We want a high chair that a family buys once. It starts with a baby who can just sit up (about six months, up to 15 kg) and ends with a schoolchild of 50 kg, always at an ordinary dining table, 720 to 760 mm high. Feet and thighs should be supported at every age, so the seat and footrest have to change height in steps of 50 mm or less, and shift at least 20 mm in depth at each height. Whatever only the baby needs should come off later.

The baby must sit snugly, with no more than 210 mm between the backrest and whatever is in front, and must not slide out underneath. It also has to take a bought five-point harness with webbing up to 40 mm wide. The 50 kg child may sit on the seat or stand anywhere on the footrest of the empty chair, and nothing may break or tip. Allow for a 250 N push on the backrest and a 150 N pull on anything a child can grab. A baby shoving against the table mustn't send the chair over backwards. EN 14988 applies. It lives in a kitchen: food, wet cloths, dry winters, damp summers.

Keep it within 500 mm wide, 600 mm deep and 11 kg. It ships flat and parents build it with hex keys. We're planning 5,000 a year. We're a nursery furniture maker with CNC routers; we can't bend wood, and any moulding is done outside, so don't ask for more moulds than the chair really needs.

# The design

The chair has two users with opposite needs. The baby needs height and a close fit; the 50 kg child needs strength and room. The hardest load is that child standing on the front edge of the footrest, because it also tries to tip the chair. The other cases are 500 N on the seat, 250 N back against the backrest and 150 N of pull on anything a child can grab.

**A slant that follows the legs**

Vertical posts would put seat and footrest one above the other, yet feet belong ahead of the seat. I lean the front uprights back 22° instead. Each 44 mm step down then brings the upright 44 × tan 22° = 18 mm forward. In the baby's setting the footrest is four steps below the seat, so its bolts sit 71 mm further forward. A rear leg leaning the other way and a low side rail close a triangle. With 600 N all on one front foot, the rail holds back at most about 600 × tan 22° = 240 N, or 0.13 MPa on the tenon's 2 × 36 × 25 mm of glued cheeks, which hold several.

The frames are 25 mm beech, 402 mm apart, which makes the chair 452 mm wide. The uprights are 96 mm wide and taper above the seat to a round top at 800 mm.

**Holding a board at any height**

A row of bolt holes would fix the depth along with the height. Grooves free both: height comes from the choice of groove, depth from sliding. I rout ten level grooves in each upright, 21.5 mm high, 8 mm deep, at 44 mm pitch. The boards are 21 mm plywood, planed from 22 mm sheet because sheet thickness scatters, and sit 7.75 mm deep at each side. As beams over 402 mm they see about 3 MPa under 500 N (50 N·m on some 210 × 21 mm).

The boards must also stay put. Bolts through the uprights at every height would need nine holes a side. Instead, each board carries two beech cleats. A cleat's tongue enters the next groove down, and two M6 screws rock it on its heel so that it pinches the land between the grooves against the board. At 2 N·m a screw pulls 2 / (0.2 × 0.006) = 1.7 kN; about half of the pair's pull reaches the tongue, 1.6 kN. At a friction of 0.3 the two sides hold about 950 N on the board's face alone. The lowest groove takes only a tongue, which leaves nine heights, with board tops from 195 to 547 mm.

If the screws loosen by a turn or two, friction goes. So a dowel in each cleat stands 4 mm up into a notch under the land. The notch gives 24 mm of travel and then stops the board. Five turns drop the cleat 5 mm, and the board draws out forward. In the baby's two grooves, a bolt through each upright also enters the board's edge. Its barrel nut is pressed in, so that it stays in line while the bolt is out.

In the lower grooves the notches step forward only 6 mm at a time instead of 18. This keeps the footrest's front edge at most 28 mm ahead of the front floor pads.

**Keeping the baby in**

The baby's seat goes in the top groove, board at 547 mm, which is 173 to 213 mm below the table top. A wooden bow in front would need bending, or would have short grain if cut from solid. The guard is therefore a moulded polypropylene U with 3 mm walls and ribs. Its deep ends lie in 4 mm housings in the uprights, so one bolt a side holds it without letting it swing. The cap nuts have 20 mm heads: 2.5 kN at 3 N·m spreads to about 10 MPa on the plastic. It creeps under that, so the pull that remains has to be worked out.

A 38 mm polyester strap runs from the guard round the seat's front edge to a steel plate bolted underneath. It has no holes and comes free only with a key.

Behind, two beech rails curve on a 400 mm radius. We can't bend wood, but this curve turns only 27° from the grain, so they can be routed from solid. At 18 × 56 mm, one rail under 250 N at mid-span sees 25 N·m / 3,020 mm³ = 8 MPa. A polypropylene shell hangs on both rails by four hooks, and a springy tongue locks it under the upper one. Foam cushions in coated cloth cover the shell and the seat.

**Making it**

Routing suits the uprights, legs, back rails and boards at 5,000 a year. Grooves run out at both edges and mortises have round ends, so a plain cutter makes them. Stretchers are sawn from stock sections and bored in a jig. Cleats are sawn off a strip so that the grain runs into the tongue. The footrest's supports are only grips, so they are sawn blocks of beech; moulded, they would take a fifth mould. Outside moulds are limited to guard, shell and two foams; the plastic ones need draft and even walls. An aluminium angle, sawn from stock, goes under the seat. Bolts, nuts, inserts, dowels, studs, hook tape, the strap's plate and the harness are bought.

**Putting it together**

We glue each side frame in a jig, pin its top tenon with a screw and fit the pads. We also fit nuts, inserts, supports and the angle to the boards, and glue the barrel nuts into the stretchers and the upper back rail. The owner:

1. sets stretchers and back rails against one frame, adds the second, and starts the bolts;
2. hooks on the shell and straps on its cushion;
3. slides in seat, guard and footrest, and bolts the strap's plate under the seat;
4. fits the cleats, levels the chair, then tightens the side bolts and last the cleat screws;
5. threads the harness through its slots.

**Check against the brief**

- Height steps of 50 mm: met, 44 mm.
- Depth shift of 20 mm: missed for the footrest in the grooves above its baby setting, where the rear legs cut it short. Met elsewhere, but in the baby's two grooves only with the side bolts out. The seat is 220 mm deep; at 226 mm the rear legs would leave about 16 of the 24 mm in two of its grooves, and the 6 mm less brings 16 + 6 = 22 mm. The footrest's rear corners must be cut back to clear the legs; how far has to be worked out, and the load on the groove ledges with it, since the board loses some of its grip there.
- Feet and thighs supported at every age: not shown. The footrest's reach and the seat's 220 mm depth have to be worked out against body sizes up to 50 kg.
- Baby's parts come off later: met. Three bolts free guard and strap, and the harness unthreads.
- Room for the baby, 210 mm: met with the back cushion on. It is about 190 mm at worst, to the guard, and 173 mm to the strap. With the cushion off, 190 + 25 = 215 mm is a miss, so the instructions must keep it on for a baby.
- Not sliding out: missed without a harness. The strap leaves two openings 182 mm wide, and a small torso can pass. So we pack a five-point harness with every chair, and the instructions call for it whenever a baby sits there. The guard must also narrow both openings until only legs pass; their size has to be worked out. The model that follows doesn't have this yet, nor the footrest's cut corners, nor the seat's longer or deeper ledge, nor more slope in the shell's hook windows, nor rear feet that reach further back, and can't be released before it has them all.
- Harness: met on paper. Five slots, 48 × 5 mm, take 40 mm webbing with 48 − 40 = 8 mm to spare: three in the seat for crotch and hips, and two through the shell and its cushion for the shoulders, about 230 mm above the seat cushion. The strap's plate sits close behind the seat's front edge, and the crotch slot behind the plate; with the slot in front, the guard's strap would run under it. The notch in the seat cushion reaches back past the slot. Whether the shell's hooks hold against a pull on the shoulder straps, and whether the slots are high enough for the tallest baby, is to be tested.
- 50 kg on seat or footrest: not shown at the seat's ledge, the rest to be tested. Board bending is low, 3 MPa against 30 or more for plywood. If one side takes all of 600 N at the front edge of the seat, drawn fully forward with 78 mm on its groove ledge, I estimate 600 / (7.75 × 78) + 6 × 600 × 122 / (7.75 × 78²), about 10 MPa at the front of the ledge. The upright takes this nearly along its grain, but plywood bears only about that much on its face, and the cleat's clamping adds to it, so the board needs a longer or deeper ledge, to be worked out before release.
- Tipping forward: met on paper. 500 N × 28 mm = 14 N·m, against 97 N × about 220 mm = 21 N·m. Without the baby's parts and with the seat low, I estimate that it tips at 650 N. To be confirmed by test.
- Tipping backward: missed on paper. With a 15 kg baby I get (147 N × 0.22 m + 97 N × 0.27 m) / 0.74 m, about 80 N of push at table height. That is barely over half the baby's weight, so the rear feet must reach further back, within the 600 − 528 = 72 mm still free. All of it would bring (147 N × 0.292 m + 97 N × 0.342 m) / 0.74 m, about 103 N; the test must settle how far they go, and whether that is enough.
- 250 N on the backrest: rails met, 8 MPa at mid-span against about 100 for beech along the grain; the whole frame is to be tested.
- 150 N pull: met for the boards by about 950 N of friction while their screws are tight; guard, shell, seat cushion and cushion straps to be tested.
- Size: met. It is 452 × 508 mm, or 528 mm deep with the footrest lowest and fully forward.
- Mass: 9.8 kg as drawn, or about 10 kg with the harness. Whether the longer rear feet and the fuller guard fit in the last 1 kg has to be worked out.
- Flat, with hex keys: met. The six barrel nuts in the stretchers and the upper back rail are glued in line before packing. Loose, they would need a screwdriver to turn them into line; pressed in, they could split the back rail, which has only (18 − 10) / 2 = 4 mm of beech on either side of them. The guard needs a second key on its cap nuts.
- EN 14988 and kitchen use: to be tested. Wood moves with the seasons, so owners must retighten the bolts now and then.
- 5,000 a year on four outside moulds: to be confirmed with the moulder.

Three more weak spots stay open. Guard, strap and harness must come off before the seat is moved; whether that will do is still to be asked. The shell's mould shuts off at only 1° round the hook windows, which will wear the tool; the windows need more slope. And the inserts are short, since the board is only 21 mm thick; I expect about 4 kN of pull-out against 1.7 kN, and that needs a test.

design.py (build123d, millimetres) builds the pieces and their assembly, and ends with product, the parts list, where each made piece names the folder of its shop programs. Its other words: bodies: what moves as one, the first standing still; joins: how the copies of a body hold; joints: a tree, each at 0 in the pose drawn; after: joints that move first; holds_by: the pair that keeps a setting, or hand, or load; stops: copies that meet at the end of a range; followers: pushed along until they touch; order: each copy with the way it comes from, and how far; show: about six seconds of the product at work; comes_out: pulls right out; seat: steadied by a rider; in_place: wound, tied or threaded where it sits; carries: the load of its use; yearly: how many are made in a year; spec: the ratings, loads, sizes and flows of such a product. Part 1 of 2:

FILE: design.py
"""Adjustable high chair: two beech A-frames, a seat and a footrest clamped in their grooves, and a baby set."""
from math import acos, cos, degrees, radians, sin, tan

from build123d import *


# Side frames. Places in the side view are (y, z); uprights and legs are placed where their centre lines meet the floor.
INSIDE, SIDE, LEAN, EDGE = 402, 25, 22, 2  # room between the frames, their thickness, slant and edge radius
UPRIGHT_Y, UPRIGHT_W, HEIGHT, TOP_R, KNEE_Z, KNEE_R = -210, 96, 800, 32, 560, 600  # it tapers above the knee
LEG_Y, LEG_W, TOE_R = 219, 70, 8
RAIL_Z, RAIL_H, RAIL_T = 57, 70, 21
PAD_L, PAD_W, PAD_T, PAD_R, PAD_Y = 56, 18, 3, 6, (-220, 216)
TENON_W, TENON_T, TENON_L, GLUE = 44, 8, 25, 0.1
LOOSE_S, LOOSE_IN = 64, 16  # down from the leg's tip, and in from the inner face, clear of the grooves
PIN_S, PIN_IN, PIN_HEAD, PIN_PILOT, PIN_L = 54, 12, 6, 2.1, 20  # the 3 mm screw that pins it

# Grooves and boards
BOARD, PLAY, GROOVE_D, GROOVE_Z, PITCH, GROOVES, FOOT_GROOVE = 21, 0.5, 8, 130, 44, 10, 5
BOARD_W, BOARD_EDGE, REAR_R, LAND = INSIDE + 2 * GROOVE_D - PLAY, 3, 10, PITCH - BOARD - PLAY
FOOT_Z, SEAT_Z = GROOVE_Z + FOOT_GROOVE * PITCH, GROOVE_Z + (GROOVES - 1) * PITCH
FOOT_FRONT, FOOT_REAR, FOOT_R = -240, -10, 42
SEAT_FRONT, SEAT_R, BOW = -120, 45, 1200  # seat, guard and back share the radius of their bowed edge
SEAT_REAR = 100  # further back, its corners would meet the rear legs too soon in two of the lower grooves
SLOT_L, SLOT_W, SLOTS = 48, 5, [(0, -50), (-140, 50), (140, 50)]  # for a bought harness, packed with the chair but left off here
CLEAT_X, CLEAT_Y, CLEAT_L, CLEAT_W, CLEAT_H, CLEAT_R, CLEAT_EDGE = 190, -34, 72, 36, 38, 10, 8  # y from the board's side bolt
HEEL, RELIEF, CLEAT_SCREWS, DOWEL_D, DOWEL_L, DROP = 8, 1, (-13, 13), 8, 25, 5
DEPTH = 24  # a board's travel between the ends of a stop notch
FOOT_BACK = 43  # with its dowels clear of them, the footrest meets the rear legs so far back
FOOT_STEP = 6  # under the footrest the notches step forward only so much, which keeps it over the chair's feet
INSERT_D, INSERT_L, BORE = 12, 15, 10.5  # DIN 7965 M6 and its hole
SUPPORT_X, SUPPORT_Y, SUPPORT_L, SUPPORT_W, SUPPORT_H, SUPPORT_R = 184, -178, 82, 26, 15, 8
SUPPORT_SCREWS = (-22, 22)
BAR_Y, BAR_H, BAR_W, BAR_T, BAR_L = -34, 30, 20, 2, 2 * CLEAT_X - CLEAT_W - 2
BAR_SCREWS, BAR_SCREW_Y = (-150, 0, 150), 11

# Cross members
FRONT_Z, FRONT_D = 80, 28
REAR_Z, REAR_H, REAR_T, REAR_EDGE = 66, 34, 22, 5
HOUSING, BACK_HOUSING, FIT, SNUG = 4, 12, 0.5, 0.1  # all four bottom in their housings; the back rails are tapped home
STRETCHER_L, BACK_L = INSIDE + 2 * HOUSING, INSIDE + 2 * BACK_HOUSING
M6, BOLT_HOLE, BOLT_HEAD = 6, 6.6, 13.4
NUT_D, NUT_PLAY, NUT_X, BACK_NUT_X = 10, 0.2, 183, 193  # barrel nuts
NUT_GRIP = 9.6  # the boards' nuts are pressed into this hole, and stay in line while their bolts are out
NUT, LONG_NUT = (6, 6), (20, 10)  # length under and over the thread; the long one leaves no hole to trap a finger
SCREW_HOLE, SCREW_HEAD, PILOT, PILOT_L = 4.5, 8, 2.8, 18  # 4 mm wood screws

# Back. Its own frame starts on the front face of the upper rail's ends: X across, Y down the back, Z to the rear.
BACK_Y, BACK_Z, RECLINE = 82, 761, 12
BACK_H, BACK_T, BACK_R, BACK_PITCH = 56, 18, 8, 158
DISH_ANGLE, DISH_R, DISH_END_R = 27, 400, 20  # rails, shell and cushion curve round the child
SHELL_W, SHELL_TOP, SHELL_R, RIM, RIM_T, CROWN_Y = 350, -87, 74, 14, 3.6, -31
PANEL_W, PANEL_BOTTOM = 320, 184
HOOK_X, HOOK_Z, HOOK_W, HOOK_DROP, HOOK_T = 72, 29, 64, 16, 3.5
LATCH_W, LATCH_TIP, LATCH_ROOT, LATCH_GAP, LATCH_R, BARB_W, BARB_H = 50, 8, 95, 3, 5, 46, 12
BACK_PAD_W, BACK_PAD_TOP, BACK_PAD_BOTTOM, BACK_PAD_T = 330, -84, 196, 25
BACK_PAD_R, BACK_PAD_LOW_R, BACK_PAD_EDGE = 72, 40, 15
TAB_Y, TAB_L = 38, 56
OPENING_Y, OPENING_L, OPENING_W = 56, 220, 24  # in the rear of the cover
SHOULDER_SLOTS, SHOULDER_R = [(-55, -50), (55, -50)], 2  # for the harness, above the upper rail

# Guard, seat cushion and straps
WALL, RIB, ROOT_R, DRAFT, RIB_DRAFT = 3, 2.2, 0.8, 1, 0.6
GUARD_Z, GUARD_H, GUARD_BAR, GUARD_T, GUARD_EDGE, LIP_R = 658, 68, 28, 25, 5, 1.4
APRON, APRON_W, APRON_FLAT, APRON_R = 22, 340, 260, 120
GUARD_W, GUARD_FRONT, GUARD_REAR, GUARD_R, GUARD_SLOPE = INSIDE + 2 * HOUSING, -122, 96, 54, (6, -46)
GUARD_END_R, GUARD_BLEND = 10, 15
GUARD_BOLT_Z, CAP_D = 702, 20  # the cap nut's wide head spreads the bolt's pull over the plastic
SLEEVE_D, SLEEVE_L, GRIP_D, GRIP_L = 9, 17, 8.8, 8  # the M6 cap nut's knurled sleeve, and the hole that grips it
BOSS_W, BOSS_H, BOSS_R, SEAT_D, CORE_W, CORE_H, CORE_Z = 16, 32, 7, 28, 9.8, 14, 14
GUARD_RIBS_X, GUARD_RIBS_Y, RIB_RECESS = (-120, -60, 0, 60, 120), (-50, 20, 46), 5
CUSHION_W, CUSHION_REAR, CUSHION_T, CUSHION_EDGE = 398, 64, 28, 13
FOAM_EDGE = 7
NOTCH_W, NOTCH_Y, NOTCH_R, NOSE_R = 42, -40, 6, 15  # the notch reaches back past the harness's crotch slot
CLOTH, HEM, WEB, FOLD_R = 1, 7, 1.2, 2  # the covers' thickness and seam allowance, the webbing's thickness and folds
CROTCH_W, STRAP_W, STRAP_ANGLE, STRAP_TIP, STUD_Y, STUD_HOLE = 38, 15, 26, 6, 4, 3
LOW_SEAM, HIGH_SEAM, OVERLAP = (-111, 558), 670, 60  # the crotch strap's two loops are bar-tacked here; the thread is left off
ANCHOR_Y, ANCHOR_SLOT, ANCHOR_W, ANCHOR_L, ANCHOR_T, ANCHOR_R, CRANK = -78, -22, 52, 46, 3, 8, 1.5  # its plate under the seat
TAPE_X, TAPE_Y, TAPE_T = 110, -42, 2

# Places that follow from the sizes
SIN, COS, TAN = sin(radians(LEAN)), cos(radians(LEAN)), tan(radians(LEAN))
OUTER, MIDDLE = INSIDE / 2 + SIDE, (INSIDE + SIDE) / 2
UPRIGHT, LEG = Pos(UPRIGHT_Y, 0) * Rot(Z=90 - LEAN), Pos(LEG_Y, 0) * Rot(Z=90 + LEAN)
HEEL_Y, TOE_Y = UPRIGHT_Y + UPRIGHT_W / 2 / COS, LEG_Y - LEG_W / 2 / COS
RAIL_Y, RAIL_L = (HEEL_Y + TOE_Y) / 2, TOE_Y - HEEL_Y - 2 * RAIL_Z * TAN
TIP_Z = (TOE_Y + LEG_W / COS - HEEL_Y) / 2 / TAN
TIP = Pos(HEEL_Y + TIP_Z * TAN, TIP_Z) * Rot(Z=90 - LEAN)
TOP_JOINT, PIN = TIP * Pos(-LOOSE_S, 0), TIP * Pos(-PIN_S, -PIN_IN)
FRONT_JOINT = Pos(RAIL_Y - RAIL_L / 2, RAIL_Z) * Rot(Z=90 - LEAN)
REAR_JOINT = Pos(RAIL_Y + RAIL_L / 2, RAIL_Z) * Rot(Z=90 + LEAN)
UPRIGHT_MORTISES, LEG_MORTISES = ([(joint, SIDE / 2), (TOP_JOINT, LOOSE_IN)] for joint in (FRONT_JOINT, REAR_JOINT))
FRONT_BOLT, FOOT_BOLT, SEAT_BOLT, GUARD_BOLT = (
    (UPRIGHT_Y + z * TAN, z) for z in (FRONT_Z, FOOT_Z + BOARD / 2, SEAT_Z + BOARD / 2, GUARD_BOLT_Z))
REAR_BOLT = Pos(LEG_Y - REAR_Z * TAN, REAR_Z) * Rot(Z=LEAN)
BACK_RAILS = [Pos(BACK_Y, BACK_Z) * Rot(Z=-RECLINE) * Pos(BACK_T / 2, -y) for y in (0, BACK_PITCH)]
UPRIGHT_BOLTS = [Pos(*FRONT_BOLT), Pos(*FOOT_BOLT), Pos(*SEAT_BOLT), Pos(*GUARD_BOLT), BACK_RAILS[0]]
BACK = Pos(0, BACK_Y, BACK_Z) * Rot(X=-90 - RECLINE)
DISH, HOLLOW_R = (DISH_R + DISH_END_R) * (1 - cos(radians(DISH_ANGLE))), DISH_R - BACK_T / 2
BACK_END = BACK_L / 2 - (DISH_R + DISH_END_R) * sin(radians(DISH_ANGLE))
CAP_X, LAP, SLOPE = GUARD_W / 2 - GUARD_T + 1, WEB + 0.1, tan(radians(DRAFT))
FOOT_CLEAT, SEAT_CLEAT = (FOOT_BOLT[0] + CLEAT_Y, FOOT_Z), (SEAT_BOLT[0] + CLEAT_Y, SEAT_Z)
STOP_NOTCHES = [(FOOT_CLEAT[0] + k * (PITCH * TAN if k > 0 else FOOT_STEP), FOOT_Z + k * PITCH - LAND + FIT)
                for k in range(1 - FOOT_GROOVE, GROOVES - FOOT_GROOVE)]
FOOT_CLEAT_SCREWS, SEAT_CLEAT_SCREWS = (
    [(s * CLEAT_X, at[0] + y) for s in (-1, 1) for y in CLEAT_SCREWS] for at in (FOOT_CLEAT, SEAT_CLEAT))
CLEAT_STEPS = [(HEEL - CLEAT_W / 2, RELIEF), (INSIDE / 2 - FIT - CLEAT_X, LAND)]
DOWEL, SEAT_INSERTS = Pos(0, CLEAT_W / 2, -LAND) * Rot(X=-90), [*SEAT_CLEAT_SCREWS, (0, ANCHOR_Y)]
FOOT_SCREWS = [(s * SUPPORT_X, SUPPORT_Y + y) for s in (-1, 1) for y in SUPPORT_SCREWS]
SEAT_SCREWS = [(x, BAR_Y + BAR_SCREW_Y) for x in BAR_SCREWS]
HOOKS = [(s * HOOK_X, y - BACK_H / 2) for s in (-1, 1) for y in (0, BACK_PITCH)]
FAR = 600  # a length that runs clear past a piece
ABOVE, BELOW = (Align.CENTER, Align.MIN), (Align.CENTER, Align.MAX)
UP, DOWN = (Align.CENTER, *ABOVE), (Align.CENTER, *BELOW)


def side_view(member, z=0):
    """The chair's side view as a plane of an upright or leg, whose X runs along its grain and whose inner face is z = 0."""
    return Plane(member.inverse()).offset(z)


def bowed(width, front, rear, corner, rear_corner, inset=0, dished=False):
    """An outline with a bowed edge toward -Y and round corners; a dished one follows the back with its rear edge."""
    with BuildSketch() as plan:
        with Locations((0, front + BOW)):
            Circle(BOW - inset)
        with Locations((0, rear - inset)):
            Rectangle(width - 2 * inset, BOW, align=Align.CENTER if dished else BELOW, mode=Mode.INTERSECT)
            if dished:
                Circle(DISH_R - inset, align=BELOW, mode=Mode.INTERSECT)
        fillet(plan.vertices().sort_by(Axis.Y)[:2], corner - inset)
        fillet(plan.vertices().sort_by(Axis.Y)[-2:], rear_corner - inset)
    return plan.sketch


def mortise(member, joint, inward):
    """A round-ended mortise to both sides of a joint line, 1 deeper than the tenon"""
    with BuildPart() as room:
        with BuildSketch(Plane(member.inverse() * joint * Pos(Z=-inward) * Rot(X=90))):
            SlotOverall(TENON_W, TENON_T)
        extrude(amount=TENON_L + 1, both=True)
    return room.part


def upright_outline():
    knee, top = KNEE_Z / COS, (HEIGHT - TOP_R) / COS
    arm = Vector(knee - top, UPRIGHT_W / 2)
    touch = Vector(top, 0) + TOP_R * arm.normalized().rotate(Axis.Z, -degrees(acos(TOP_R / arm.length)))
    with BuildSketch() as outline:
        with BuildLine():
            for s in (-1, 1):
                FilletPolyline((PAD_T / COS - s * UPRIGHT_W / 2 * TAN, s * UPRIGHT_W / 2), (knee, s * UPRIGHT_W / 2), (touch.X, s * touch.Y), radius=KNEE_R)
            ThreePointArc(touch, (top + TOP_R, 0), (touch.X, -touch.Y))
            Line(*vertices().sort_by(Axis.X)[:2])
        make_face()
        fillet(outline.vertices().sort_by(Axis.X)[:2], TOE_R)
    return outline.sketch


def make_left_upright():
    view = side_view(UPRIGHT)
    with BuildPart() as upright:
        extrude(upright_outline(), SIDE, dir=(0, 0, -1))
        fillet(upright.edges().filter_by(Plane.XY), EDGE)
        with BuildSketch(view):
            with Locations([(0, GROOVE_Z + k * PITCH) for k in range(GROOVES)]):
                Rectangle(FAR, BOARD + PLAY, align=ABOVE)
            with Locations(STOP_NOTCHES):  # under each land, for a cleat's dowel
                SlotCenterToCenter(DEPTH, DOWEL_D)
        extrude(amount=-GROOVE_D, mode=Mode.SUBTRACT)
        with BuildSketch(view), Locations(BACK_RAILS):  # the rails have room to swell in height
            RectangleRounded(BACK_T + SNUG, BACK_H + FIT, BACK_R)
        extrude(amount=-BACK_HOUSING, mode=Mode.SUBTRACT)
        with BuildSketch(view):  # housings for the guard and the front stretcher
            with Locations((0, GUARD_Z)):
                Rectangle(FAR, GUARD_H + PLAY, align=ABOVE)
            with Locations(FRONT_BOLT):
                Circle((FRONT_D + FIT) / 2)
        extrude(amount=-HOUSING, mode=Mode.SUBTRACT)
        with Locations(side_view(UPRIGHT, -SIDE)), Locations(UPRIGHT_BOLTS), Locations(Rot(X=180)):
            CounterSinkHole(BOLT_HOLE / 2, BOLT_HEAD / 2, SIDE, 90)
        add([mortise(UPRIGHT, *at) for at in UPRIGHT_MORTISES], mode=Mode.SUBTRACT)
    return upright.part


def make_right_upright():
    return mirror(make_left_upright(), Plane.XY)


def leg_outline():
    crotch = (TOE_Y - HEEL_Y) / 2 / TAN
    with BuildSketch(side_view(LEG)) as outline:
        toe = TOE_Y - PAD_T * TAN
        Polygon((toe, PAD_T), (toe + LEG_W / COS, PAD_T), TIP.position, (RAIL_Y, crotch), align=None)
        fillet(outline.vertices().sort_by(Axis.Y)[:2], TOE_R)
    return outline.sketch


def make_left_rear_leg():
    with BuildPart() as leg:
        extrude(leg_outline(), SIDE, dir=(0, 0, -1))
        fillet(leg.edges().filter_by(Plane.XY), EDGE)
        with BuildSketch(side_view(LEG)), Locations(REAR_BOLT):
            RectangleRounded(REAR_T + FIT, REAR_H + FIT, REAR_EDGE)
        extrude(amount=-HOUSING, mode=Mode.SUBTRACT)
        with Locations(side_view(LEG, -SIDE)), Locations(REAR_BOLT * Rot(X=180)):
            CounterSinkHole(BOLT_HOLE / 2, BOLT_HEAD / 2, SIDE, 90)
        with Locations(side_view(LEG, -SIDE)), Locations(PIN * Rot(X=180)):
            CounterSinkHole(PIN_PILOT / 2, PIN_HEAD / 2, PIN_L + 1, 90)
        add([mortise(LEG, *at) for at in LEG_MORTISES], mode=Mode.SUBTRACT)
    return leg.part


def make_right_rear_leg():
    return mirror(make_left_rear_leg(), Plane.XY)


def make_side_rail():
    with BuildPart() as rail:
        with BuildSketch():
            Trapezoid(RAIL_L + RAIL_H * TAN, RAIL_H, 90 - LEAN)
        extrude(amount=RAIL_T / 2, both=True)
        fillet(rail.edges().filter_by(Axis.X), EDGE)
        with BuildSketch(*[Plane((s * RAIL_L / 2, 0, 0), (0, 0, 1), (s * COS, SIN, 0)) for s in (-1, 1)]):
            SlotOverall(TENON_W - GLUE, TENON_T - GLUE, rotation=90)
        extrude(amount=TENON_L)
    return rail.part


def make_loose_tenon():
    """Its grain runs straight across the slanted joint of leg and upright"""
    with BuildPart() as tenon:
        with BuildSketch():
            SlotOverall(TENON_W - GLUE, TENON_T - GLUE)
        extrude(amount=TENON_L, both=True)
        with Locations(Pos(LOOSE_S - PIN_S, 0, PIN_IN) * Rot(X=90)):
            Hole(PIN_PILOT / 2)  # a maker drills it through the leg's hole after gluing
    return tenon.part


def bolt_bores(below, nut=NUT, x=NUT_X, hole=NUT_D):
    """Both ends of a cross member or board along X: the bolt's hole, and the barrel nut's from below"""
    with BuildPart() as bores:
        with BuildSketch(Plane.YZ.offset(x - NUT_D)):
            Circle(BOLT_HOLE / 2)
        extrude(amount=OUTER - x)
        with Locations((x, 0, nut[1])):
            Cylinder(hole / 2, below + nut[1], align=DOWN)
        mirror(about=Plane.YZ)
    return bores.part


def make_front_stretcher():
    with BuildPart() as stretcher:
        with BuildSketch(Plane.YZ):
            Circle(FRONT_D / 2)
        extrude(amount=STRETCHER_L / 2, both=True)
        add(bolt_bores(FRONT_D), mode=Mode.SUBTRACT)
    return stretcher.part


def make_rear_stretcher():
    with BuildPart() as stretcher:
        with BuildSketch(Plane.YZ):
            RectangleRounded(REAR_T, REAR_H, REAR_EDGE)
        extrude(amount=STRETCHER_L / 2, both=True)
        add(bolt_bores(REAR_H), mode=Mode.SUBTRACT)
    return stretcher.part


def make_lower_back_rail():
    """Cut from the solid in one arc for the child's back, with straight ends that sit in the uprights' mortises."""
    with BuildPart() as rail:
        with BuildLine():
            run = Line((-BACK_L / 2, 0), (BACK_END - BACK_L / 2, 0))
            for radius, angle in ((DISH_END_R, DISH_ANGLE), (DISH_R, -2 * DISH_ANGLE), (DISH_END_R, DISH_ANGLE)):
                run = JernArc(run @ 1, run % 1, radius, angle)
            Line(run @ 1, (BACK_L / 2, 0))
        with BuildSketch(Plane.YZ.offset(-BACK_L / 2)):
            RectangleRounded(BACK_T, BACK_H, BACK_R)
        sweep()
    return rail.part


def make_upper_back_rail():
    with BuildPart() as rail:
        add(make_lower_back_rail())
        add(bolt_bores(BACK_H, LONG_NUT, BACK_NUT_X), mode=Mode.SUBTRACT)
    return rail.part


def board(outline, bolt, inserts, screws):
    """Plywood, faced to the grooves' width. In the baby's two grooves a bolt through each upright enters the board's edge."""
    with BuildPart() as panel:
        extrude(outline, BOARD)
        fillet(panel.edges().group_by(Axis.Z)[-1], BOARD_EDGE)
        fillet(panel.edges().group_by(Axis.Z)[0], EDGE)
        add(Pos(0, bolt[0], BOARD / 2) * bolt_bores(BOARD, hole=NUT_GRIP), mode=Mode.SUBTRACT)
        with Locations(inserts):
            Cylinder(BORE / 2, INSERT_L + 1, align=UP, mode=Mode.SUBTRACT)
        with Locations(screws):
            Cylinder(PILOT / 2, PILOT_L, align=UP, mode=Mode.SUBTRACT)
    return panel.part


def seat_outline():
    return bowed(BOARD_W, SEAT_FRONT, SEAT_REAR, SEAT_R, REAR_R, dished=True)


def make_seat():
    with BuildSketch() as plan:
        add(seat_outline())
        with Locations(SLOTS):
            SlotOverall(SLOT_L, SLOT_W, mode=Mode.SUBTRACT)
    return board(plan.sketch, SEAT_BOLT, SEAT_INSERTS, SEAT_SCREWS)


def footrest_outline():
    with BuildSketch() as plan:
        with Locations((0, FOOT_FRONT)):
            Rectangle(BOARD_W, FOOT_REAR - FOOT_FRONT, align=ABOVE)
        fillet(plan.vertices().sort_by(Axis.Y)[:2], FOOT_R)
        fillet(plan.vertices().sort_by(Axis.Y)[-2:], REAR_R)
    return plan.sketch


def make_footrest():
    return board(footrest_outline(), FOOT_BOLT, FOOT_CLEAT_SCREWS, FOOT_SCREWS)


def make_cleat():
    """A clamp jaw that goes with its board into any groove; its grain runs along Y, toward the upright.
    Two screws rock it on its heel, so that its tongue, in the next groove down, pinches the land against the board."""
    with BuildPart() as cleat:
        with BuildSketch():
            RectangleRounded(CLEAT_L, CLEAT_W, CLEAT_R)
        extrude(amount=-CLEAT_H)
        fillet(cleat.edges().group_by(Axis.Z)[0], CLEAT_EDGE)
        for y, depth in CLEAT_STEPS:
            with BuildSketch(), Locations((0, y)):
                Rectangle(FAR, CLEAT_W, align=ABOVE)
            extrude(amount=-depth, mode=Mode.SUBTRACT)
        with Locations([(x, 0) for x in CLEAT_SCREWS]):
            Hole(BOLT_HOLE / 2)
        with Locations(DOWEL):  # half sunk in the tongue; the other half stands in a stop notch
            Hole(DOWEL_D / 2, DOWEL_L + 1)
    return cleat.part


def make_footrest_support():
    """A sawn block under each end of the footrest, to draw it out by; the grooves carry the load."""
    with BuildPart() as support:
        with BuildSketch():
            RectangleRounded(SUPPORT_W, SUPPORT_L, SUPPORT_R)
        extrude(amount=SUPPORT_H)
        fillet(support.edges().group_by(Axis.Z)[-1], BOARD_EDGE)
        with Locations([(0, y, SUPPORT_H) for y in SUPPORT_SCREWS]):
            CounterSinkHole(SCREW_HOLE / 2, SCREW_HEAD / 2, SUPPORT_H, 90)
    return support.part


def guard_body(inset=0):
    """The U at its full depth, standing on z = 0."""
    with BuildPart() as body:
        with BuildSketch() as plan:
            add(bowed(GUARD_W, GUARD_FRONT, GUARD_REAR, GUARD_R, GUARD_END_R, inset))
            add(bowed(GUARD_W, GUARD_FRONT, FAR, GUARD_R, GUARD_R, GUARD_T - inset), mode=Mode.SUBTRACT)
            fillet(plan.vertices().group_by(Axis.Y)[-1].sort_by_distance((0, 0))[:2], GUARD_END_R - inset)
        extrude(amount=GUARD_H - inset, taper=DRAFT)
        fillet(body.edges().group_by(Axis.Z)[-1], GUARD_EDGE - inset)
    return body.part

def guard_room():
    """The channel in the guard's underside, less its cross ribs and the bosses that the bolts clamp"""
    with BuildPart() as room:
        add(guard_body(WALL))
        for plane, places in ((Plane.XZ, GUARD_RIBS_X), (Plane.YZ, GUARD_RIBS_Y)):
            with BuildSketch(plane), Locations([(u, GUARD_H / 2) for u in places]):
                Trapezoid(RIB, GUARD_H, 90 - RIB_DRAFT, rotation=180)
            extrude(amount=FAR, both=True, mode=Mode.SUBTRACT)
        flanks = room.faces().filter_by(lambda face: abs(face.normal_at().Z - sin(radians(RIB_DRAFT))) < 1e-4)
        fillet(flanks.edges().filter_by_position(Axis.Z, WALL, GUARD_H), ROOT_R)
        add(guard_body(WALL) & Pos(Z=RIB_RECESS) * under_bar())
        with BuildSketch(Plane.YZ) as boss:
            with Locations((GUARD_BOLT[0], GUARD_H - BOSS_H / 2)):
                Trapezoid(BOSS_W, BOSS_H, 90 - DRAFT, rotation=180)
            fillet(boss.vertices().sort_by(Axis.Y)[:2], BOSS_R)
        extrude(amount=FAR, both=True, mode=Mode.SUBTRACT)
    return room.part


def guard_bores():
    """The right boss's stepped bolt hole, and a hollow above it that keeps its walls even"""
    bolt = Plane.YZ.offset(GUARD_W / 2) * Pos(GUARD_BOLT[0], GUARD_BOLT_Z - GUARD_Z)
    through = GUARD_W / 2 - CAP_X
    with BuildPart() as bores:
        with Locations(bolt):
            Cylinder(GRIP_D / 2, through, align=DOWN)
            Cone(CORE_W / 2 - (through - GRIP_L) * SLOPE, CORE_W / 2, through - GRIP_L, align=DOWN)
        with BuildSketch(Plane(bolt)), Locations((0, CORE_Z)):
            RectangleRounded(CORE_W, CORE_H, ROOT_R)
        extrude(amount=WALL - through, taper=DRAFT)
    return bores.part


def under_bar():
    """All that lies under the outer wall's edge, which rises from the deep ends to the front bar."""
    low, high, rise = *GUARD_SLOPE, GUARD_H - GUARD_BAR
    with BuildPart() as under:
        with BuildSketch(Plane.YZ) as profile:
            Polygon((-FAR, -FAR), (FAR, -FAR), (FAR, 0), (low, 0), (high, rise), (-FAR, rise), align=None)
            fillet(profile.vertices().sort_by_distance((0, 0))[:2], GUARD_BLEND)
        extrude(amount=FAR, both=True)
    return under.part


def under_guard():
    """The same, less the apron: the inner wall runs on down in front of the child."""
    rise = GUARD_H - GUARD_BAR
    half = [(APRON_FLAT / 2, rise - APRON), (APRON_W / 2, rise), (FAR, rise), (FAR, GUARD_H)]
    with BuildPart() as apron:
        with BuildSketch(Plane.XZ) as profile:
            Polygon(*half, *[(-x, z) for x, z in half[::-1]], align=None)
            fillet(profile.vertices().group_by(Axis.Y)[1].sort_by_distance((0, 0))[:2], GUARD_BLEND)
            fillet(profile.vertices().group_by(Axis.Y)[0], APRON_R)
        extrude(amount=FAR, both=True)
        extrude(bowed(GUARD_W, GUARD_FRONT, FAR, GUARD_R, GUARD_R, GUARD_T / 2), GUARD_H, mode=Mode.INTERSECT)
    return under_bar() - apron.part


def make_guard():
    """Its deep ends lie in the uprights' housings, which keep it from swinging about its bolts."""
    bolt, under = (GUARD_BOLT[0], GUARD_BOLT_Z - GUARD_Z), under_guard()
    with BuildPart() as guard:
        add(guard_body())
        add([guard_room(), under], mode=Mode.SUBTRACT)
        fillet(guard.edges().filter_by(lambda edge: under.is_inside(edge @ 0.5)), LIP_R)  # every lower edge is fully round
        for s in (-1, 1):
            with BuildSketch(Plane.YZ.offset(s * GUARD_W / 2)), Locations(bolt):  # flat seat on the upright
                Circle(SEAT_D / 2)
            extrude(amount=-s * WALL / 2)
            with BuildSketch(Plane.YZ.offset(s * CAP_X)), Locations((bolt[0], GUARD_H)):  # flat seat for the cap nut
                SlotCenterToCenter(2 * (GUARD_H - bolt[1]), CAP_D + 1, rotation=90)
            extrude(amount=-s * WALL, mode=Mode.SUBTRACT)
        add([guard_bores(), guard_bores().mirror(Plane.YZ)], mode=Mode.SUBTRACT)
    return guard.part


def dish(depth):
    """All that lies before the back's curve, taken so deep behind the rails' front face."""
    return Pos(Z=DISH - HOLLOW_R) * Rot(X=90) * Cylinder(HOLLOW_R + depth, FAR, mode=Mode.PRIVATE)


def layer(sketch, front, rear, taper=0):
    """A sketch carried along Z, between two depths of the back's curve."""
    with BuildPart() as curved:
        extrude(sketch, 2 * DISH, taper=taper)
        add(dish(rear), mode=Mode.INTERSECT)
        add(dish(front), mode=Mode.SUBTRACT)
    return curved.part


def shell_windows():
    """The room inside each hook, open to the front"""
    with BuildSketch(Plane.XY.offset(HOOK_Z - WALL)) as windows, Locations(HOOKS), Locations((0, -(WALL + DISH + BACK_T - BACK_R - HOOK_Z) * SLOPE)):
        Rectangle(HOOK_W + 2, HOOK_DROP + 2, align=ABOVE)
    return layer(windows.sketch, -WALL - 1, BACK_T + FIT, DRAFT)


def shoulder_slots(start=0, taper=0):
    """Room for a harness's two shoulder straps, right through the shell or the cushion"""
    with BuildPart() as slots:
        with BuildSketch(Plane.XY.offset(start)), Locations(SHOULDER_SLOTS):
            RectangleRounded(SLOT_L, SLOT_W, SHOULDER_R)
        extrude(amount=DISH, taper=taper)
    return slots.part


def make_back_shell():
    """It hangs on both back rails by four hooks; its crown, with a rim to the rear, stands above them.
    The square barb of a springy tongue clicks in under the upper rail; pressed forward from behind, it lets go."""
    with BuildSketch() as crown:
        add(bowed(SHELL_W, SHELL_TOP, PANEL_BOTTOM, SHELL_R, SHELL_R))
        split(bisect_by=Plane.XZ.offset(-CROWN_Y))
    with BuildSketch() as rim:
        add(crown.sketch)
        add(bowed(SHELL_W, SHELL_TOP, PANEL_BOTTOM, SHELL_R, SHELL_R, RIM_T), mode=Mode.SUBTRACT)
    with BuildSketch() as panel:
        add([crown.sketch, bowed(PANEL_W, BACK_PAD_TOP, PANEL_BOTTOM, SHELL_R, BACK_PAD_LOW_R)])
    with BuildSketch(Plane.XY.offset(HOOK_Z)) as hooks, Locations(HOOKS), Locations((0, -HOOK_T)):
        Rectangle(HOOK_W, HOOK_DROP + HOOK_T, align=ABOVE)
    with BuildPart() as shell:
        add([layer(panel.sketch, -WALL, 0, RIB_DRAFT), layer(rim.sketch, 0, RIM, RIB_DRAFT), layer(hooks.sketch, 0, BACK_T + FIT + HOOK_T, DRAFT)])
        add([shell_windows(), shoulder_slots(HOOK_Z, DRAFT)], mode=Mode.SUBTRACT)
        with BuildSketch(Plane.XY.offset(DISH + 1)):  # the slit round the tongue
            for gap, mode in ((LATCH_GAP, Mode.ADD), (0, Mode.SUBTRACT)):
                with Locations((0, LATCH_TIP - gap)):
                    RectangleRounded(LATCH_W + 2 * gap, FAR, LATCH_R + gap, align=ABOVE, mode=mode)
            split(bisect_by=Plane.XZ.offset(-LATCH_ROOT))
        extrude(amount=-2 * WALL, taper=DRAFT, mode=Mode.SUBTRACT)
        with BuildSketch(Plane.XY.offset(DISH - 1)), Locations((0, BACK_H / 2 + FIT)):
            Rectangle(BARB_W, WALL, align=ABOVE)
        extrude(amount=BARB_H + 1, taper=DRAFT)
        fillet(shell.edges(Select.LAST).filter_by(Axis.X, reverse=True).sort_by(SortBy.LENGTH)[-2:], ROOT_R)
    return shell.part


def back_outline(inset=0):
    return bowed(BACK_PAD_W, BACK_PAD_TOP, BACK_PAD_BOTTOM, BACK_PAD_R, BACK_PAD_LOW_R, inset)


def back_pad(inset):
    with BuildPart() as pad:
        add(layer(Pos(Z=DISH) * Rot(Y=180) * back_outline(inset), inset - WALL - BACK_PAD_T, -WALL - CLOTH - inset, DRAFT))
        fillet(pad.faces().sort_by_distance((0, 0))[0].edges(), BACK_PAD_EDGE - inset)
    return pad.part


def make_back_foam():
    with BuildPart() as foam:
        add(back_pad(CLOTH))
        add(shoulder_slots(), mode=Mode.SUBTRACT)
    return foam.part


def cover_opening():
    with BuildSketch() as opening, Locations((0, OPENING_Y)):
        SlotOverall(OPENING_L, OPENING_W, rotation=90)
    return layer(opening.sketch, -2 * WALL, WALL)


def make_back_cover():
    """It wraps right round the foam, which comes out through the opening for washing; its seams are left off"""
    with BuildPart() as cover:
        add(back_pad(0))
        add([back_pad(CLOTH), cover_opening(), shoulder_slots()], mode=Mode.SUBTRACT)
    return cover.part


def make_back_lining():
    """A band across the cushion's rear, sewn to it at both sides; its ends are the tabs for two straps."""
    with BuildSketch() as band:
        RectangleRounded(SHELL_W, TAB_L, EDGE)
    with BuildPart() as lining:
        thicken(layer(band.sketch, -WALL, 0).faces().sort_by_distance((0, 0))[0], CLOTH)
    return lining.part


def cushion_outline(inset):
    with BuildSketch() as plan:
        add(bowed(CUSHION_W, SEAT_FRONT, CUSHION_REAR, SEAT_R, SEAT_R, inset, dished=True))
        with Locations((0, NOTCH_Y + inset)):
            RectangleRounded(NOTCH_W + 2 * inset, FAR, NOTCH_R + inset, align=BELOW, mode=Mode.SUBTRACT)
        fillet(plan.vertices().sort_by(Axis.Y)[:2], NOSE_R - inset)
    return plan.sketch


def seat_pad(inset):
    with BuildPart() as pad:
        extrude(cushion_outline(inset), CUSHION_T / 2 - inset, both=True)
        fillet(pad.faces().filter_by(Plane.XY).edges(), CUSHION_EDGE - inset)
    return pad.part


def make_seat_foam():
    """Its edge leaves room for the cover's seam"""
    with BuildPart() as foam:
        extrude(cushion_outline(HEM), CUSHION_T / 2 - CLOTH)
        draft(foam.faces().filter_by(Plane.XY, reverse=True), Plane.XY, DRAFT)
        fillet(foam.edges().group_by(Axis.Z)[-1], FOAM_EDGE)
        mirror(about=Plane.XY)
    return foam.part


def make_seat_cover():
    """Top and bottom are alike, and meet in a seam round the cushion; its allowances are turned in."""
    with BuildPart() as cover:
        add(seat_pad(0))
        split(bisect_by=Plane.XY)
        add(seat_pad(CLOTH).split(Plane.XY.offset(CLOTH)), mode=Mode.SUBTRACT)
        extrude(cushion_outline(HEM), CLOTH, both=True, mode=Mode.SUBTRACT)
    return cover.part


def crotch_path():
    """Round the seat's front edge, through the anchor plate and back; then up, round the guard and down again."""
    h, rise = WEB / 2, GUARD_H - GUARD_BAR
    top, front, rear = GUARD_Z + GUARD_H + h, GUARD_FRONT + rise * SLOPE - h, GUARD_FRONT + GUARD_T - rise * SLOPE + h
    (y, z), edge, fold, under = LOW_SEAM, SEAT_FRONT - h, ANCHOR_Y + ANCHOR_SLOT - CRANK, SEAT_Z - h
    tail = (rear + (y + LAP - rear) * OVERLAP / (HIGH_SEAM - z), HIGH_SEAM - OVERLAP)
    corners = [(y + 2 * LAP, z), (edge, SEAT_Z + BOARD), (edge, under), (fold, under), (fold, SEAT_Z - 2 * CRANK - ANCHOR_T + h),
               (edge - LAP, SEAT_Z - 2 * CRANK - ANCHOR_T + h), (edge - LAP, SEAT_Z + BOARD + h), (y, z), (rear - LAP, HIGH_SEAM), (front, GUARD_Z + rise - h),
               (front, top), (rear, top), (rear, HIGH_SEAM), tail]
    radii = [BOARD_EDGE, EDGE, WEB, WEB, EDGE + LAP, BOARD_EDGE + LAP, *[FOLD_R] * 3, GUARD_EDGE, GUARD_EDGE, FOLD_R]
    with BuildLine(Plane.YZ) as path:
        FilletPolyline(corners, radius=[r + h for r in radii])
    return path.wire()


def strap_path():
    """From the studded tip round one back rail, to end under the tip. Undone, it is under the 220 that EN 14988 allows for ribbons."""
    front, rear, turn = WEB / 2 - WALL, BACK_T + WEB / 2, BACK_H / 2 - BACK_R
    with BuildLine(Plane.YZ) as path:
        run = Line((STUD_Y - STRAP_W / 2, front), (turn, front))
        for start, end in (((turn, rear), (-turn, rear)), ((-turn, front + LAP), (STUD_Y + STRAP_W / 2, front + LAP))):
            TangentArc(run @ 1, start, tangent=run % 1)
            run = Line(start, end)
    return path.wire()


def webbing(path, width):
    with BuildPart() as band:
        with BuildSketch(Plane(path @ 0, (1, 0, 0), path % 0)):
            Rectangle(width, WEB)
        sweep(path=path)
    return band.part


def make_crotch_strap():
    return webbing(crotch_path(), CROTCH_W)


def make_cushion_strap():
    with BuildPart() as strap:
        add(webbing(strap_path(), STRAP_W))
        fillet(strap.edges().filter_by(Axis.Z).filter_by_position(Axis.Y, STUD_Y - STRAP_W, STUD_Y), STRAP_TIP)
        with Locations((0, STUD_Y)):
            Hole(STUD_HOLE / 2, 2 * WALL)
    return strap.part


def make_seat_bar():
    """An angle that stiffens the seat between its cleats."""
    with BuildPart() as bar:
        with BuildSketch(Plane.YZ):
            Rectangle(BAR_W, BAR_T, align=Align.MIN)
            Rectangle(BAR_T, BAR_H, align=Align.MIN)
        extrude(amount=BAR_L / 2, both=True)
        with Locations([(x, BAR_SCREW_Y) for x in BAR_SCREWS]):
            Hole(SCREW_HOLE / 2)
    return bar.part


def make_floor_pad():
    with BuildPart() as pad:
        with BuildSketch():
            RectangleRounded(PAD_W, PAD_L, PAD_R)
        extrude(amount=PAD_T)
    return pad.part


# Bought parts
def turned(*profile):
    with BuildPart() as body:
        with BuildSketch(Plane.XZ):
            Polygon(*profile, align=None)
        revolve()
    return body.part


def keyed(*profile):
    """A turned part with a socket for the 4 mm key in its top."""
    with BuildPart() as head:
        add(turned(*profile))
        with BuildSketch(head.faces().sort_by(Axis.Z)[-1]):
            RegularPolygon(2, 6, major_radius=False)
        extrude(amount=-2.6, mode=Mode.SUBTRACT)
    return head.part


def make_bolt(length):
    """ISO 10642 M6"""
    return keyed((0, 0), (0, -length), (2.4, -length), (3, 0.6 - length), (3, -3.7), (BOLT_HEAD / 2, 0))


def make_connector_bolt(length):
    """M6 with a wide flat head; the nylon locking patch on its thread is left off"""
    return keyed((0, 3), (0, -length), (2.4, -length), (3, 0.6 - length), (3, 0), (8.5, 0), (8.5, 1.5), (6, 3))


def make_insert():
    return turned((M6 / 2, 0), (M6 / 2, -INSERT_L), (NUT_D / 2, -INSERT_L), (INSERT_D / 2, 2 - INSERT_L), (INSERT_D / 2, 0))


def make_stop_dowel():
    r = (DOWEL_D - GLUE) / 2
    return turned((0, 0), (0, -DOWEL_L), (r - 0.5, -DOWEL_L), (r, 0.5 - DOWEL_L), (r, -0.5), (r - 0.5, 0))


def recessed(screw, d):
    with BuildPart() as head:
        add(screw)
        with BuildSketch(head.faces().sort_by(Axis.Z)[-1]):
            Rectangle(d, d / 4)
            Rectangle(d / 4, d)
        extrude(amount=-0.4 * d, mode=Mode.SUBTRACT)
    return head.part


def make_wood_screw(d, length):
    return recessed(turned((0, 0), (0, -length), (0.15, -length), (d / 2, 1.2 * d - length), (d / 2, -d / 2), (d, 0)), d)


def make_pan_screw():
    return recessed(turned((0, 3.5), (0, -19), (0.4, -19), (2.1, -15.6), (2.1, 0), (4, 0), (4, 2), (2.6, 3.5)), 4)


def make_anchor_plate():
    """Cranked, so that the webbing passes between its bar and the seat."""
    face = [(ANCHOR_L, 0), (ANCHOR_SLOT / 2, 0), (ANCHOR_SLOT / 2 - 2 * ANCHOR_T, -CRANK), (-ANCHOR_L, -CRANK)]
    with BuildPart() as plate:
        with BuildSketch(Plane.YZ):
            Polygon(*face, *[(y, z - ANCHOR_T) for y, z in face[::-1]], align=None)
        extrude(amount=ANCHOR_W, both=True)
        with BuildSketch():
            with Locations((0, ANCHOR_SLOT / 2)):
                RectangleRounded(ANCHOR_W, ANCHOR_L, ANCHOR_R)
            with Locations((0, ANCHOR_SLOT)):
                RectangleRounded(CROTCH_W + 2, SLOT_W, 1, mode=Mode.SUBTRACT)
            Circle(BOLT_HOLE / 2, mode=Mode.SUBTRACT)
        extrude(amount=ANCHOR_L, both=True, mode=Mode.INTERSECT)
    return plate.part


def make_barrel_nut(under, over):
    with BuildPart() as nut:
        with Locations((0, 0, -under)):
            Cylinder((NUT_D - NUT_PLAY) / 2, under + over, align=UP)
            Box(NUT_D, 1.2, 2.4, mode=Mode.SUBTRACT)
        Cylinder(M6 / 2, NUT_D, rotation=(0, 90, 0), mode=Mode.SUBTRACT)
    return nut.part


def make_cap_nut():
    """A second key holds it against the bolt; the knurl only keeps it in the guard."""
    with BuildPart() as nut:
        add(keyed((0, 2.5), (0, -2), (M6 / 2, -2), (M6 / 2, -SLEEVE_L), (SLEEVE_D / 2, -SLEEVE_L), (SLEEVE_D / 2, 0),
                  (CAP_D / 2, 0), (CAP_D / 2, 1), (5, 2.5)))
        with BuildSketch(), PolarLocations(SLEEVE_D / 2, 18):
            RegularPolygon(0.4, 4)
        extrude(amount=-SLEEVE_L, mode=Mode.SUBTRACT)
    return nut.part


def make_press_stud():
    return turned((0, 1.8), (0, -WALL), (4, -WALL), (4, -WEB - LAP), (STUD_HOLE / 2, -WEB - LAP),
                  (STUD_HOLE / 2, 0), (4, 0), (4, 0.8), (2.5, 1.8))


def make_hook_tape():
    with BuildPart() as tape:
        Box(25, 100, TAPE_T, align=UP)
    return tape.part


def side(x):
    """The side view, set at x."""
    return Plane.YZ.offset(x).location


def both_sides(place, x=OUTER):
    """A place of the side view on the left and on the right, its z pointing outward."""
    return [side(-x) * place * Rot(X=180), side(x) * place]


if __name__ == "__main__":
    long_bolt, short_bolt, pan_screw, cover = make_bolt(50), make_bolt(40), make_pan_screw(), make_seat_cover()
    cleat, cleat_screw, nut, insert = make_cleat(), make_connector_bolt(50), make_barrel_nut(*NUT), make_insert()
    over, along_x = Rot(Y=180), side(0).inverse()
    front, rear, in_footrest, in_seat, upper, lower = (
        side(0) * place * along_x for place in (Pos(*FRONT_BOLT), REAR_BOLT, Pos(*FOOT_BOLT), Pos(*SEAT_BOLT), *BACK_RAILS))
    cleats = [Pos(s * CLEAT_X, *at) * Rot(Z=-90 * s) for at in (FOOT_CLEAT, SEAT_CLEAT) for s in (-1, 1)]
    straps = [BACK * Pos(0, y, DISH - HOLLOW_R) * Rot(Y=s * STRAP_ANGLE) * Pos(Z=HOLLOW_R) * Rot(Z=turn)
              for y, turn in ((0, 0), (BACK_PITCH, 180)) for s in (-1, 1)]
    cushion = Pos(Z=SEAT_Z + BOARD + TAPE_T + CUSHION_T / 2)
    assembly = Compound(children=[
        side(-INSIDE / 2) * UPRIGHT * make_left_upright(),  # Left upright-1
        side(INSIDE / 2) * UPRIGHT * make_right_upright(),  # Right upright-1
        side(-INSIDE / 2) * LEG * make_left_rear_leg(),  # Left rear leg-1
        side(INSIDE / 2) * LEG * make_right_rear_leg(),  # Right rear leg-1
        *[side(s * MIDDLE) * Pos(RAIL_Y, RAIL_Z) * make_side_rail() for s in (-1, 1)],  # Side rail
        *[side(s * (INSIDE / 2 + LOOSE_IN)) * TOP_JOINT * Rot(X=90) * make_loose_tenon() for s in (-1, 1)],  # Loose tenon
        *[place * make_wood_screw(3, PIN_L) for place in both_sides(PIN)],  # Tenon screw
        *[Pos(s * MIDDLE, y) * make_floor_pad() for s in (-1, 1) for y in PAD_Y],  # Floor pad
        front * make_front_stretcher(),  # Front stretcher-1
        rear * make_rear_stretcher(),  # Rear stretcher-1
        upper * make_upper_back_rail(),  # Upper back rail-1
        lower * make_lower_back_rail(),  # Lower back rail-1
        *[place * Pos(X=s * NUT_X) * nut for place in (front, rear, in_footrest, in_seat) for s in (-1, 1)],  # Barrel nut
        *[upper * Pos(X=s * BACK_NUT_X) * make_barrel_nut(*LONG_NUT) for s in (-1, 1)],  # Long barrel nut
        *[place * long_bolt for at in (Pos(*FRONT_BOLT), REAR_BOLT) for place in both_sides(at)],  # Frame bolt
        *[place * short_bolt for place in both_sides(BACK_RAILS[0])],  # Back bolt
        *[place * long_bolt for at in (FOOT_BOLT, SEAT_BOLT) for place in both_sides(Pos(*at))],  # Clamp bolt
        Pos(Z=FOOT_Z) * make_footrest(),  # Footrest-1
        Pos(Z=SEAT_Z) * make_seat(),  # Seat-1
        *[Pos(x, y, FOOT_Z) * over * insert for x, y in FOOT_CLEAT_SCREWS],  # Insert

        *[Pos(x, y, SEAT_Z) * over * insert for x, y in SEAT_INSERTS],  # Insert
        *[place * cleat for place in cleats],  # Cleat
        *[place * DOWEL * make_stop_dowel() for place in cleats],  # Stop dowel
        *[Pos(x, y, FOOT_Z - CLEAT_H) * over * cleat_screw for x, y in FOOT_CLEAT_SCREWS],  # Cleat screw
        *[Pos(x, y, SEAT_Z - CLEAT_H) * over * cleat_screw for x, y in SEAT_CLEAT_SCREWS],  # Cleat screw

        *[Pos(s * SUPPORT_X, SUPPORT_Y, FOOT_Z) * over * make_footrest_support() for s in (-1, 1)],  # Footrest support
        *[Pos(x, y, FOOT_Z - SUPPORT_H) * over * make_wood_screw(4, 30) for x, y in FOOT_SCREWS],  # Support screw
        Pos(0, BAR_Y, SEAT_Z) * over * make_seat_bar(),  # Seat bar-1
        *[Pos(x, y, SEAT_Z - BAR_T) * over * pan_screw for x, y in SEAT_SCREWS],  # Pan screw
        Pos(Z=GUARD_Z) * make_guard(),  # Guard-1
        *[place * short_bolt for place in both_sides(Pos(*GUARD_BOLT))],  # Guard bolt
        *[place * over * make_cap_nut() for place in both_sides(Pos(*GUARD_BOLT), CAP_X)],  # Cap nut
        Pos() * make_crotch_strap(),  # Crotch strap-1
        Pos(0, ANCHOR_Y, SEAT_Z) * make_anchor_plate(),  # Anchor plate-1
        Pos(0, ANCHOR_Y, SEAT_Z - ANCHOR_T) * over * make_connector_bolt(16),  # Anchor bolt-1
        *[Pos(s * TAPE_X, TAPE_Y, SEAT_Z + BOARD) * make_hook_tape() for s in (-1, 1)],  # Hook tape
        cushion * make_seat_foam(),  # Seat foam-1
        cushion * cover,  # Seat cover-1
        cushion * over * cover,  # Seat cover-2
        BACK * make_back_shell(),  # Back shell-1
        *[BACK * Pos(Y=y) * make_back_lining() for y in (TAB_Y, BACK_PITCH - TAB_Y)],  # Back lining
        BACK * make_back_foam(),  # Back foam-1
        BACK * make_back_cover(),  # Back cover-1
        *[place * make_cushion_strap() for place in straps],  # Cushion strap
        *[place * Pos(0, STUD_Y, -WALL) * over * make_press_stud() for place in straps],  # Press stud
    ])


def copies(name, *numbers):
    return [f"{name}-{n}" for n in numbers]


def made(material, finish, *names):
    return {name: {"folder": name.lower().replace(" ", "_"), "material": material, "finish": finish} for name in names}


def put(names, way, travel):
    return {"put": names, "from": way, "travel": travel}


def frame_steps(hand, n, out):
    return {"group": f"{hand} frame", "steps": [
        {"put": [f"{hand} rear leg-1"]}, put([f"Side rail-{n}"], [0, -COS, -SIN], 40), put([f"Loose tenon-{n}"], [0, -COS, SIN], 40),
        put([f"{hand} upright-1"], [0, -COS, SIN], 40), put([f"Tenon screw-{n}"], out, 30),
        put(copies("Floor pad", 2 * n - 1, 2 * n), UNDER, 10)]}


LEFT, RIGHT, FORE, UNDER, OVER = [-1, 0, 0], [1, 0, 0], [0, -1, 0], [0, 0, -1], [0, 0, 1]
BACK_UP, BACK_FORE = -Plane(BACK).y_dir, -Plane(BACK).z_dir
HANDS = (("Left", 1), ("Right", 2))
OUT = 60 * 360
BOLTS = {"footrest": ("Clamp bolt", 1, FOOT_BOLT), "seat": ("Clamp bolt", 3, SEAT_BOLT), "guard": ("Guard bolt", 1, GUARD_BOLT)}
SCREWS = {  # those that the owner turns: the copy, the body that has its nut, its place and its way out
    **{f"{hand} {on} bolt": (f"{bolt}-{first + k}", on, [way[0] * OUTER, *at], way)
       for on, (bolt, first, at) in BOLTS.items() for k, (hand, way) in enumerate((("left", LEFT), ("right", RIGHT)))},
    **{f"cleat screw {n}": (f"Cleat screw-{n}", "footrest", [*at, FOOT_Z], UNDER) for n, at in enumerate(FOOT_CLEAT_SCREWS, 1)},
    **{f"cleat screw {n}": (f"Cleat screw-{n}", "seat", [*at, SEAT_Z], UNDER) for n, at in enumerate(SEAT_CLEAT_SCREWS, 5)},
    "anchor bolt": ("Anchor bolt-1", "seat", [0, ANCHOR_Y, SEAT_Z], UNDER)}
CLEATS = {1: ("Footrest", [-CLEAT_X, *FOOT_CLEAT]), 2: ("Footrest", [CLEAT_X, *FOOT_CLEAT]),
          3: ("Seat", [-CLEAT_X, *SEAT_CLEAT]), 4: ("Seat", [CLEAT_X, *SEAT_CLEAT])}
EASED = {n: {f"cleat screw {k}": DROP * 360 for k in (2 * n - 1, 2 * n)} for n in CLEATS}
FREE_GUARD = {"left guard bolt": OUT, "right guard bolt": OUT, "anchor bolt": OUT}
FREE_FOOTREST = {"left footrest bolt": OUT, "right footrest bolt": OUT, **EASED[1], **EASED[2]}
FREE_SEAT = {"left seat bolt": OUT, "right seat bolt": OUT, **EASED[3], **EASED[4], **FREE_GUARD}
product = {
    "name": "Adjustable wooden high chair",
    "yearly": 5000,
    "pieces": {
        **made("beech", "beech", "Left upright", "Right upright", "Left rear leg", "Right rear leg", "Side rail", "Loose tenon",
               "Front stretcher", "Rear stretcher", "Upper back rail", "Lower back rail", "Cleat", "Footrest support"),
        **made("plywood", "beech", "Seat"),
        **made("plywood", "white paint", "Footrest"),
        **made("PP", "white plastic", "Guard", "Back shell"),
        **made("aluminium 6063-T6", "light grey paint", "Seat bar"),
        **made("foam", "#eeeadc foam", "Seat foam", "Back foam"),
        **made("fabric", "#e9e7e0 fabric", "Seat cover", "Back cover", "Back lining"),  # polyester with a wipe-clean PU coat
        **made("fabric", "white fabric", "Crotch strap", "Cushion strap"),  # polyester webbing with heat-sealed cuts
        **made("rubber", "black rubber", "Floor pad"),
        "Frame bolt": {"bought": "ISO10642 M6x50", "finish": "zinc steel"},
        "Clamp bolt": {"bought": "ISO10642 M6x50", "finish": "zinc steel"},
        "Back bolt": {"bought": "ISO10642 M6x40", "finish": "zinc steel"},
        "Guard bolt": {"bought": "ISO10642 M6x40", "finish": "zinc steel"},
        **{name: {"bought": f"furniture connector bolt M6x{length}, head 17", "material": "steel", "finish": "zinc steel", "threads": [
            {"male": True, "d": M6, "pitch": 1, "from": [0, 0, 0], "to": [0, 0, -length]}]}
           for name, length in (("Cleat screw", 50), ("Anchor bolt", 16))},
        "Insert": {"bought": "screw-in insert for wood DIN 7965 M6x15", "material": "steel", "finish": "zinc steel", "threads": [
            {"male": male, "d": d, "pitch": pitch, "from": [0, 0, 0], "to": [0, 0, -INSERT_L]} for male, d, pitch in ((False, M6, 1), (True, INSERT_D, -4))]},
        "Stop dowel": {"bought": "beech dowel DIN 68150 8x25", "material": "beech", "finish": "beech"},
        "Support screw": {"bought": "WOOD 4x30"},
        "Pan screw": {"bought": "TAPPING 4.2x19"},
        "Anchor plate": {"bought": "anchor plate for 38 mm webbing, M6", "material": "steel", "finish": "zinc steel"},
        "Tenon screw": {"bought": "WOOD 3x20"},
        **{name: {"bought": f"barrel nut M6, {NUT_D} x {sum(nut)}", "material": "steel", "finish": "zinc steel", "threads": [
            {"male": False, "d": M6, "pitch": 1, "from": [-NUT_D / 2, 0, 0], "to": [NUT_D / 2, 0, 0]}]}
           for name, nut in (("Barrel nut", NUT), ("Long barrel nut", LONG_NUT))},
        "Cap nut": {"bought": f"knurled connector cap nut M6, 9 x 17, head {CAP_D}", "material": "steel", "finish": "white paint", "threads": [
            {"male": False, "d": M6, "pitch": 1, "from": [0, 0, -SLEEVE_L], "to": [0, 0, -2]}]},
        "Press stud": {"bought": "press stud 8 mm", "material": "brass", "finish": "light grey paint"},
        "Hook tape": {"bought": "stick and sew hook and loop tape 25 x 100", "material": "fabric", "finish": "white fabric"},
    },
    "bodies": {
        "frame": [],
        "footrest": ["Footrest-1", *copies("Barrel nut", 5, 6), *copies("Insert", 1, 2, 3, 4), *copies("Footrest support", 1, 2),
                     *copies("Support screw", 1, 2, 3, 4)],
        "seat": ["Seat-1", *copies("Barrel nut", 7, 8), *copies("Insert", 5, 6, 7, 8, 9), "Seat bar-1", *copies("Pan screw", 1, 2, 3),
                 *copies("Hook tape", 1, 2), "Seat foam-1", *copies("Seat cover", 1, 2)],
        "guard": ["Guard-1", *copies("Cap nut", 1, 2), "Crotch strap-1", "Anchor plate-1"],
        **{f"cleat {n}": [f"Cleat-{n}", f"Stop dowel-{n}"] for n in CLEATS},
        **{name: [screw[0]] for name, screw in SCREWS.items()},
    },
    "joins": [
        *[[f"{hand} {member}-1", f"{other}-{n}", "glue"] for hand, n in HANDS for member in ("upright", "rear leg")
          for other in ("Side rail", "Loose tenon")],
        *[[f"Floor pad-{2 * n - k}", f"{hand} {member}-1", "glue"] for hand, n in HANDS for k, member in ((1, "upright"), (0, "rear leg"))],
        ["Crotch strap-1", "Guard-1", "tie"], ["Crotch strap-1", "Anchor plate-1", "tie"],  # a loop is sewn shut round each
        ["Seat cover-1", "Seat cover-2", "sew"], ["Back shell-1", "Upper back rail-1", "snap"],
        *[[f"{kind}-{n}", f"{member}-1", "glue"] for kind, first, member in (  # set in line before packing
            ("Barrel nut", 1, "Front stretcher"), ("Barrel nut", 3, "Rear stretcher"), ("Long barrel nut", 1, "Upper back rail"))
          for n in (first, first + 1)],
        *[join for n in (1, 2) for join in (
            [f"Hook tape-{n}", "Seat-1", "glue"], [f"Hook tape-{n}", "Seat cover-2", "sew"],  # two halves that peel apart
            ["Back cover-1", f"Back lining-{n}", "sew"], [f"Cap nut-{n}", "Guard-1", "press"])],
        *[join for n, rail in enumerate(("Upper", "Upper", "Lower", "Lower"), 1) for join in (
            [f"Cushion strap-{n}", f"{rail} back rail-1", "tie"],  # a loop closed by its stud
            [f"Press stud-{n}", f"Cushion strap-{n}", "crimp"],  # a half in each end of the strap; they snap together
            [f"Cushion strap-{n}", f"Back lining-{(n + 1) // 2}", "sew"])],
        *[[f"Stop dowel-{n}", f"Cleat-{n}", "glue"] for n in CLEATS],
        *[[f"Barrel nut-{4 + n}", f"{on}-1", "press"] for n, (on, _) in CLEATS.items()],
    ],
    "joints": [
        *[{"name": name, "type": "screw", "on": on, "moves": name, "at": at, "axis": way, "pitch": 1, "range": [0, OUT], "comes_out": True}
          for name, (_, on, at, way) in SCREWS.items()],
        *[{"name": f"cleat {n}", "type": "slide", "on": on.lower(), "moves": f"cleat {n}", "at": at, "axis": UNDER, "range": [0, DROP]}
          for n, (on, at) in CLEATS.items()],
        # With its cleats eased one turn a board slides by DEPTH, until their dowels meet the ends of the notches.
        # After five turns the dowels are clear: it is drawn right out, and put by hand into any groove but the lowest.
        {"name": "footrest", "type": "slide", "on": "frame", "moves": "footrest", "at": [0, *FOOT_BOLT], "axis": FORE, "range": [-FOOT_BACK, 130],
         "comes_out": True, "after": FREE_FOOTREST, "holds_by": ["Cleat-1", "Left upright-1"]},
        {"name": "seat", "type": "slide", "on": "frame", "moves": "seat", "at": [0, *SEAT_BOLT], "axis": FORE, "range": [-DEPTH / 2, 150],
         "comes_out": True, "after": {**FREE_SEAT, "guard": 160}, "holds_by": ["Cleat-3", "Left upright-1"]},
        # The guard has one place only; it comes off, with its strap, before the seat is moved
        {"name": "guard", "type": "slide", "on": "frame", "moves": "guard", "at": [0, *GUARD_BOLT], "axis": FORE, "range": [0, 160],
         "comes_out": True, "after": FREE_GUARD, "holds_by": ["Guard-1", "Left upright-1"]},
    ],
    "followers": [{"joint": f"cleat {n}", "between": [f"Cleat-{n}", *copies("Cleat screw", 2 * n - 1, 2 * n)], "toward": 1} for n in CLEATS],
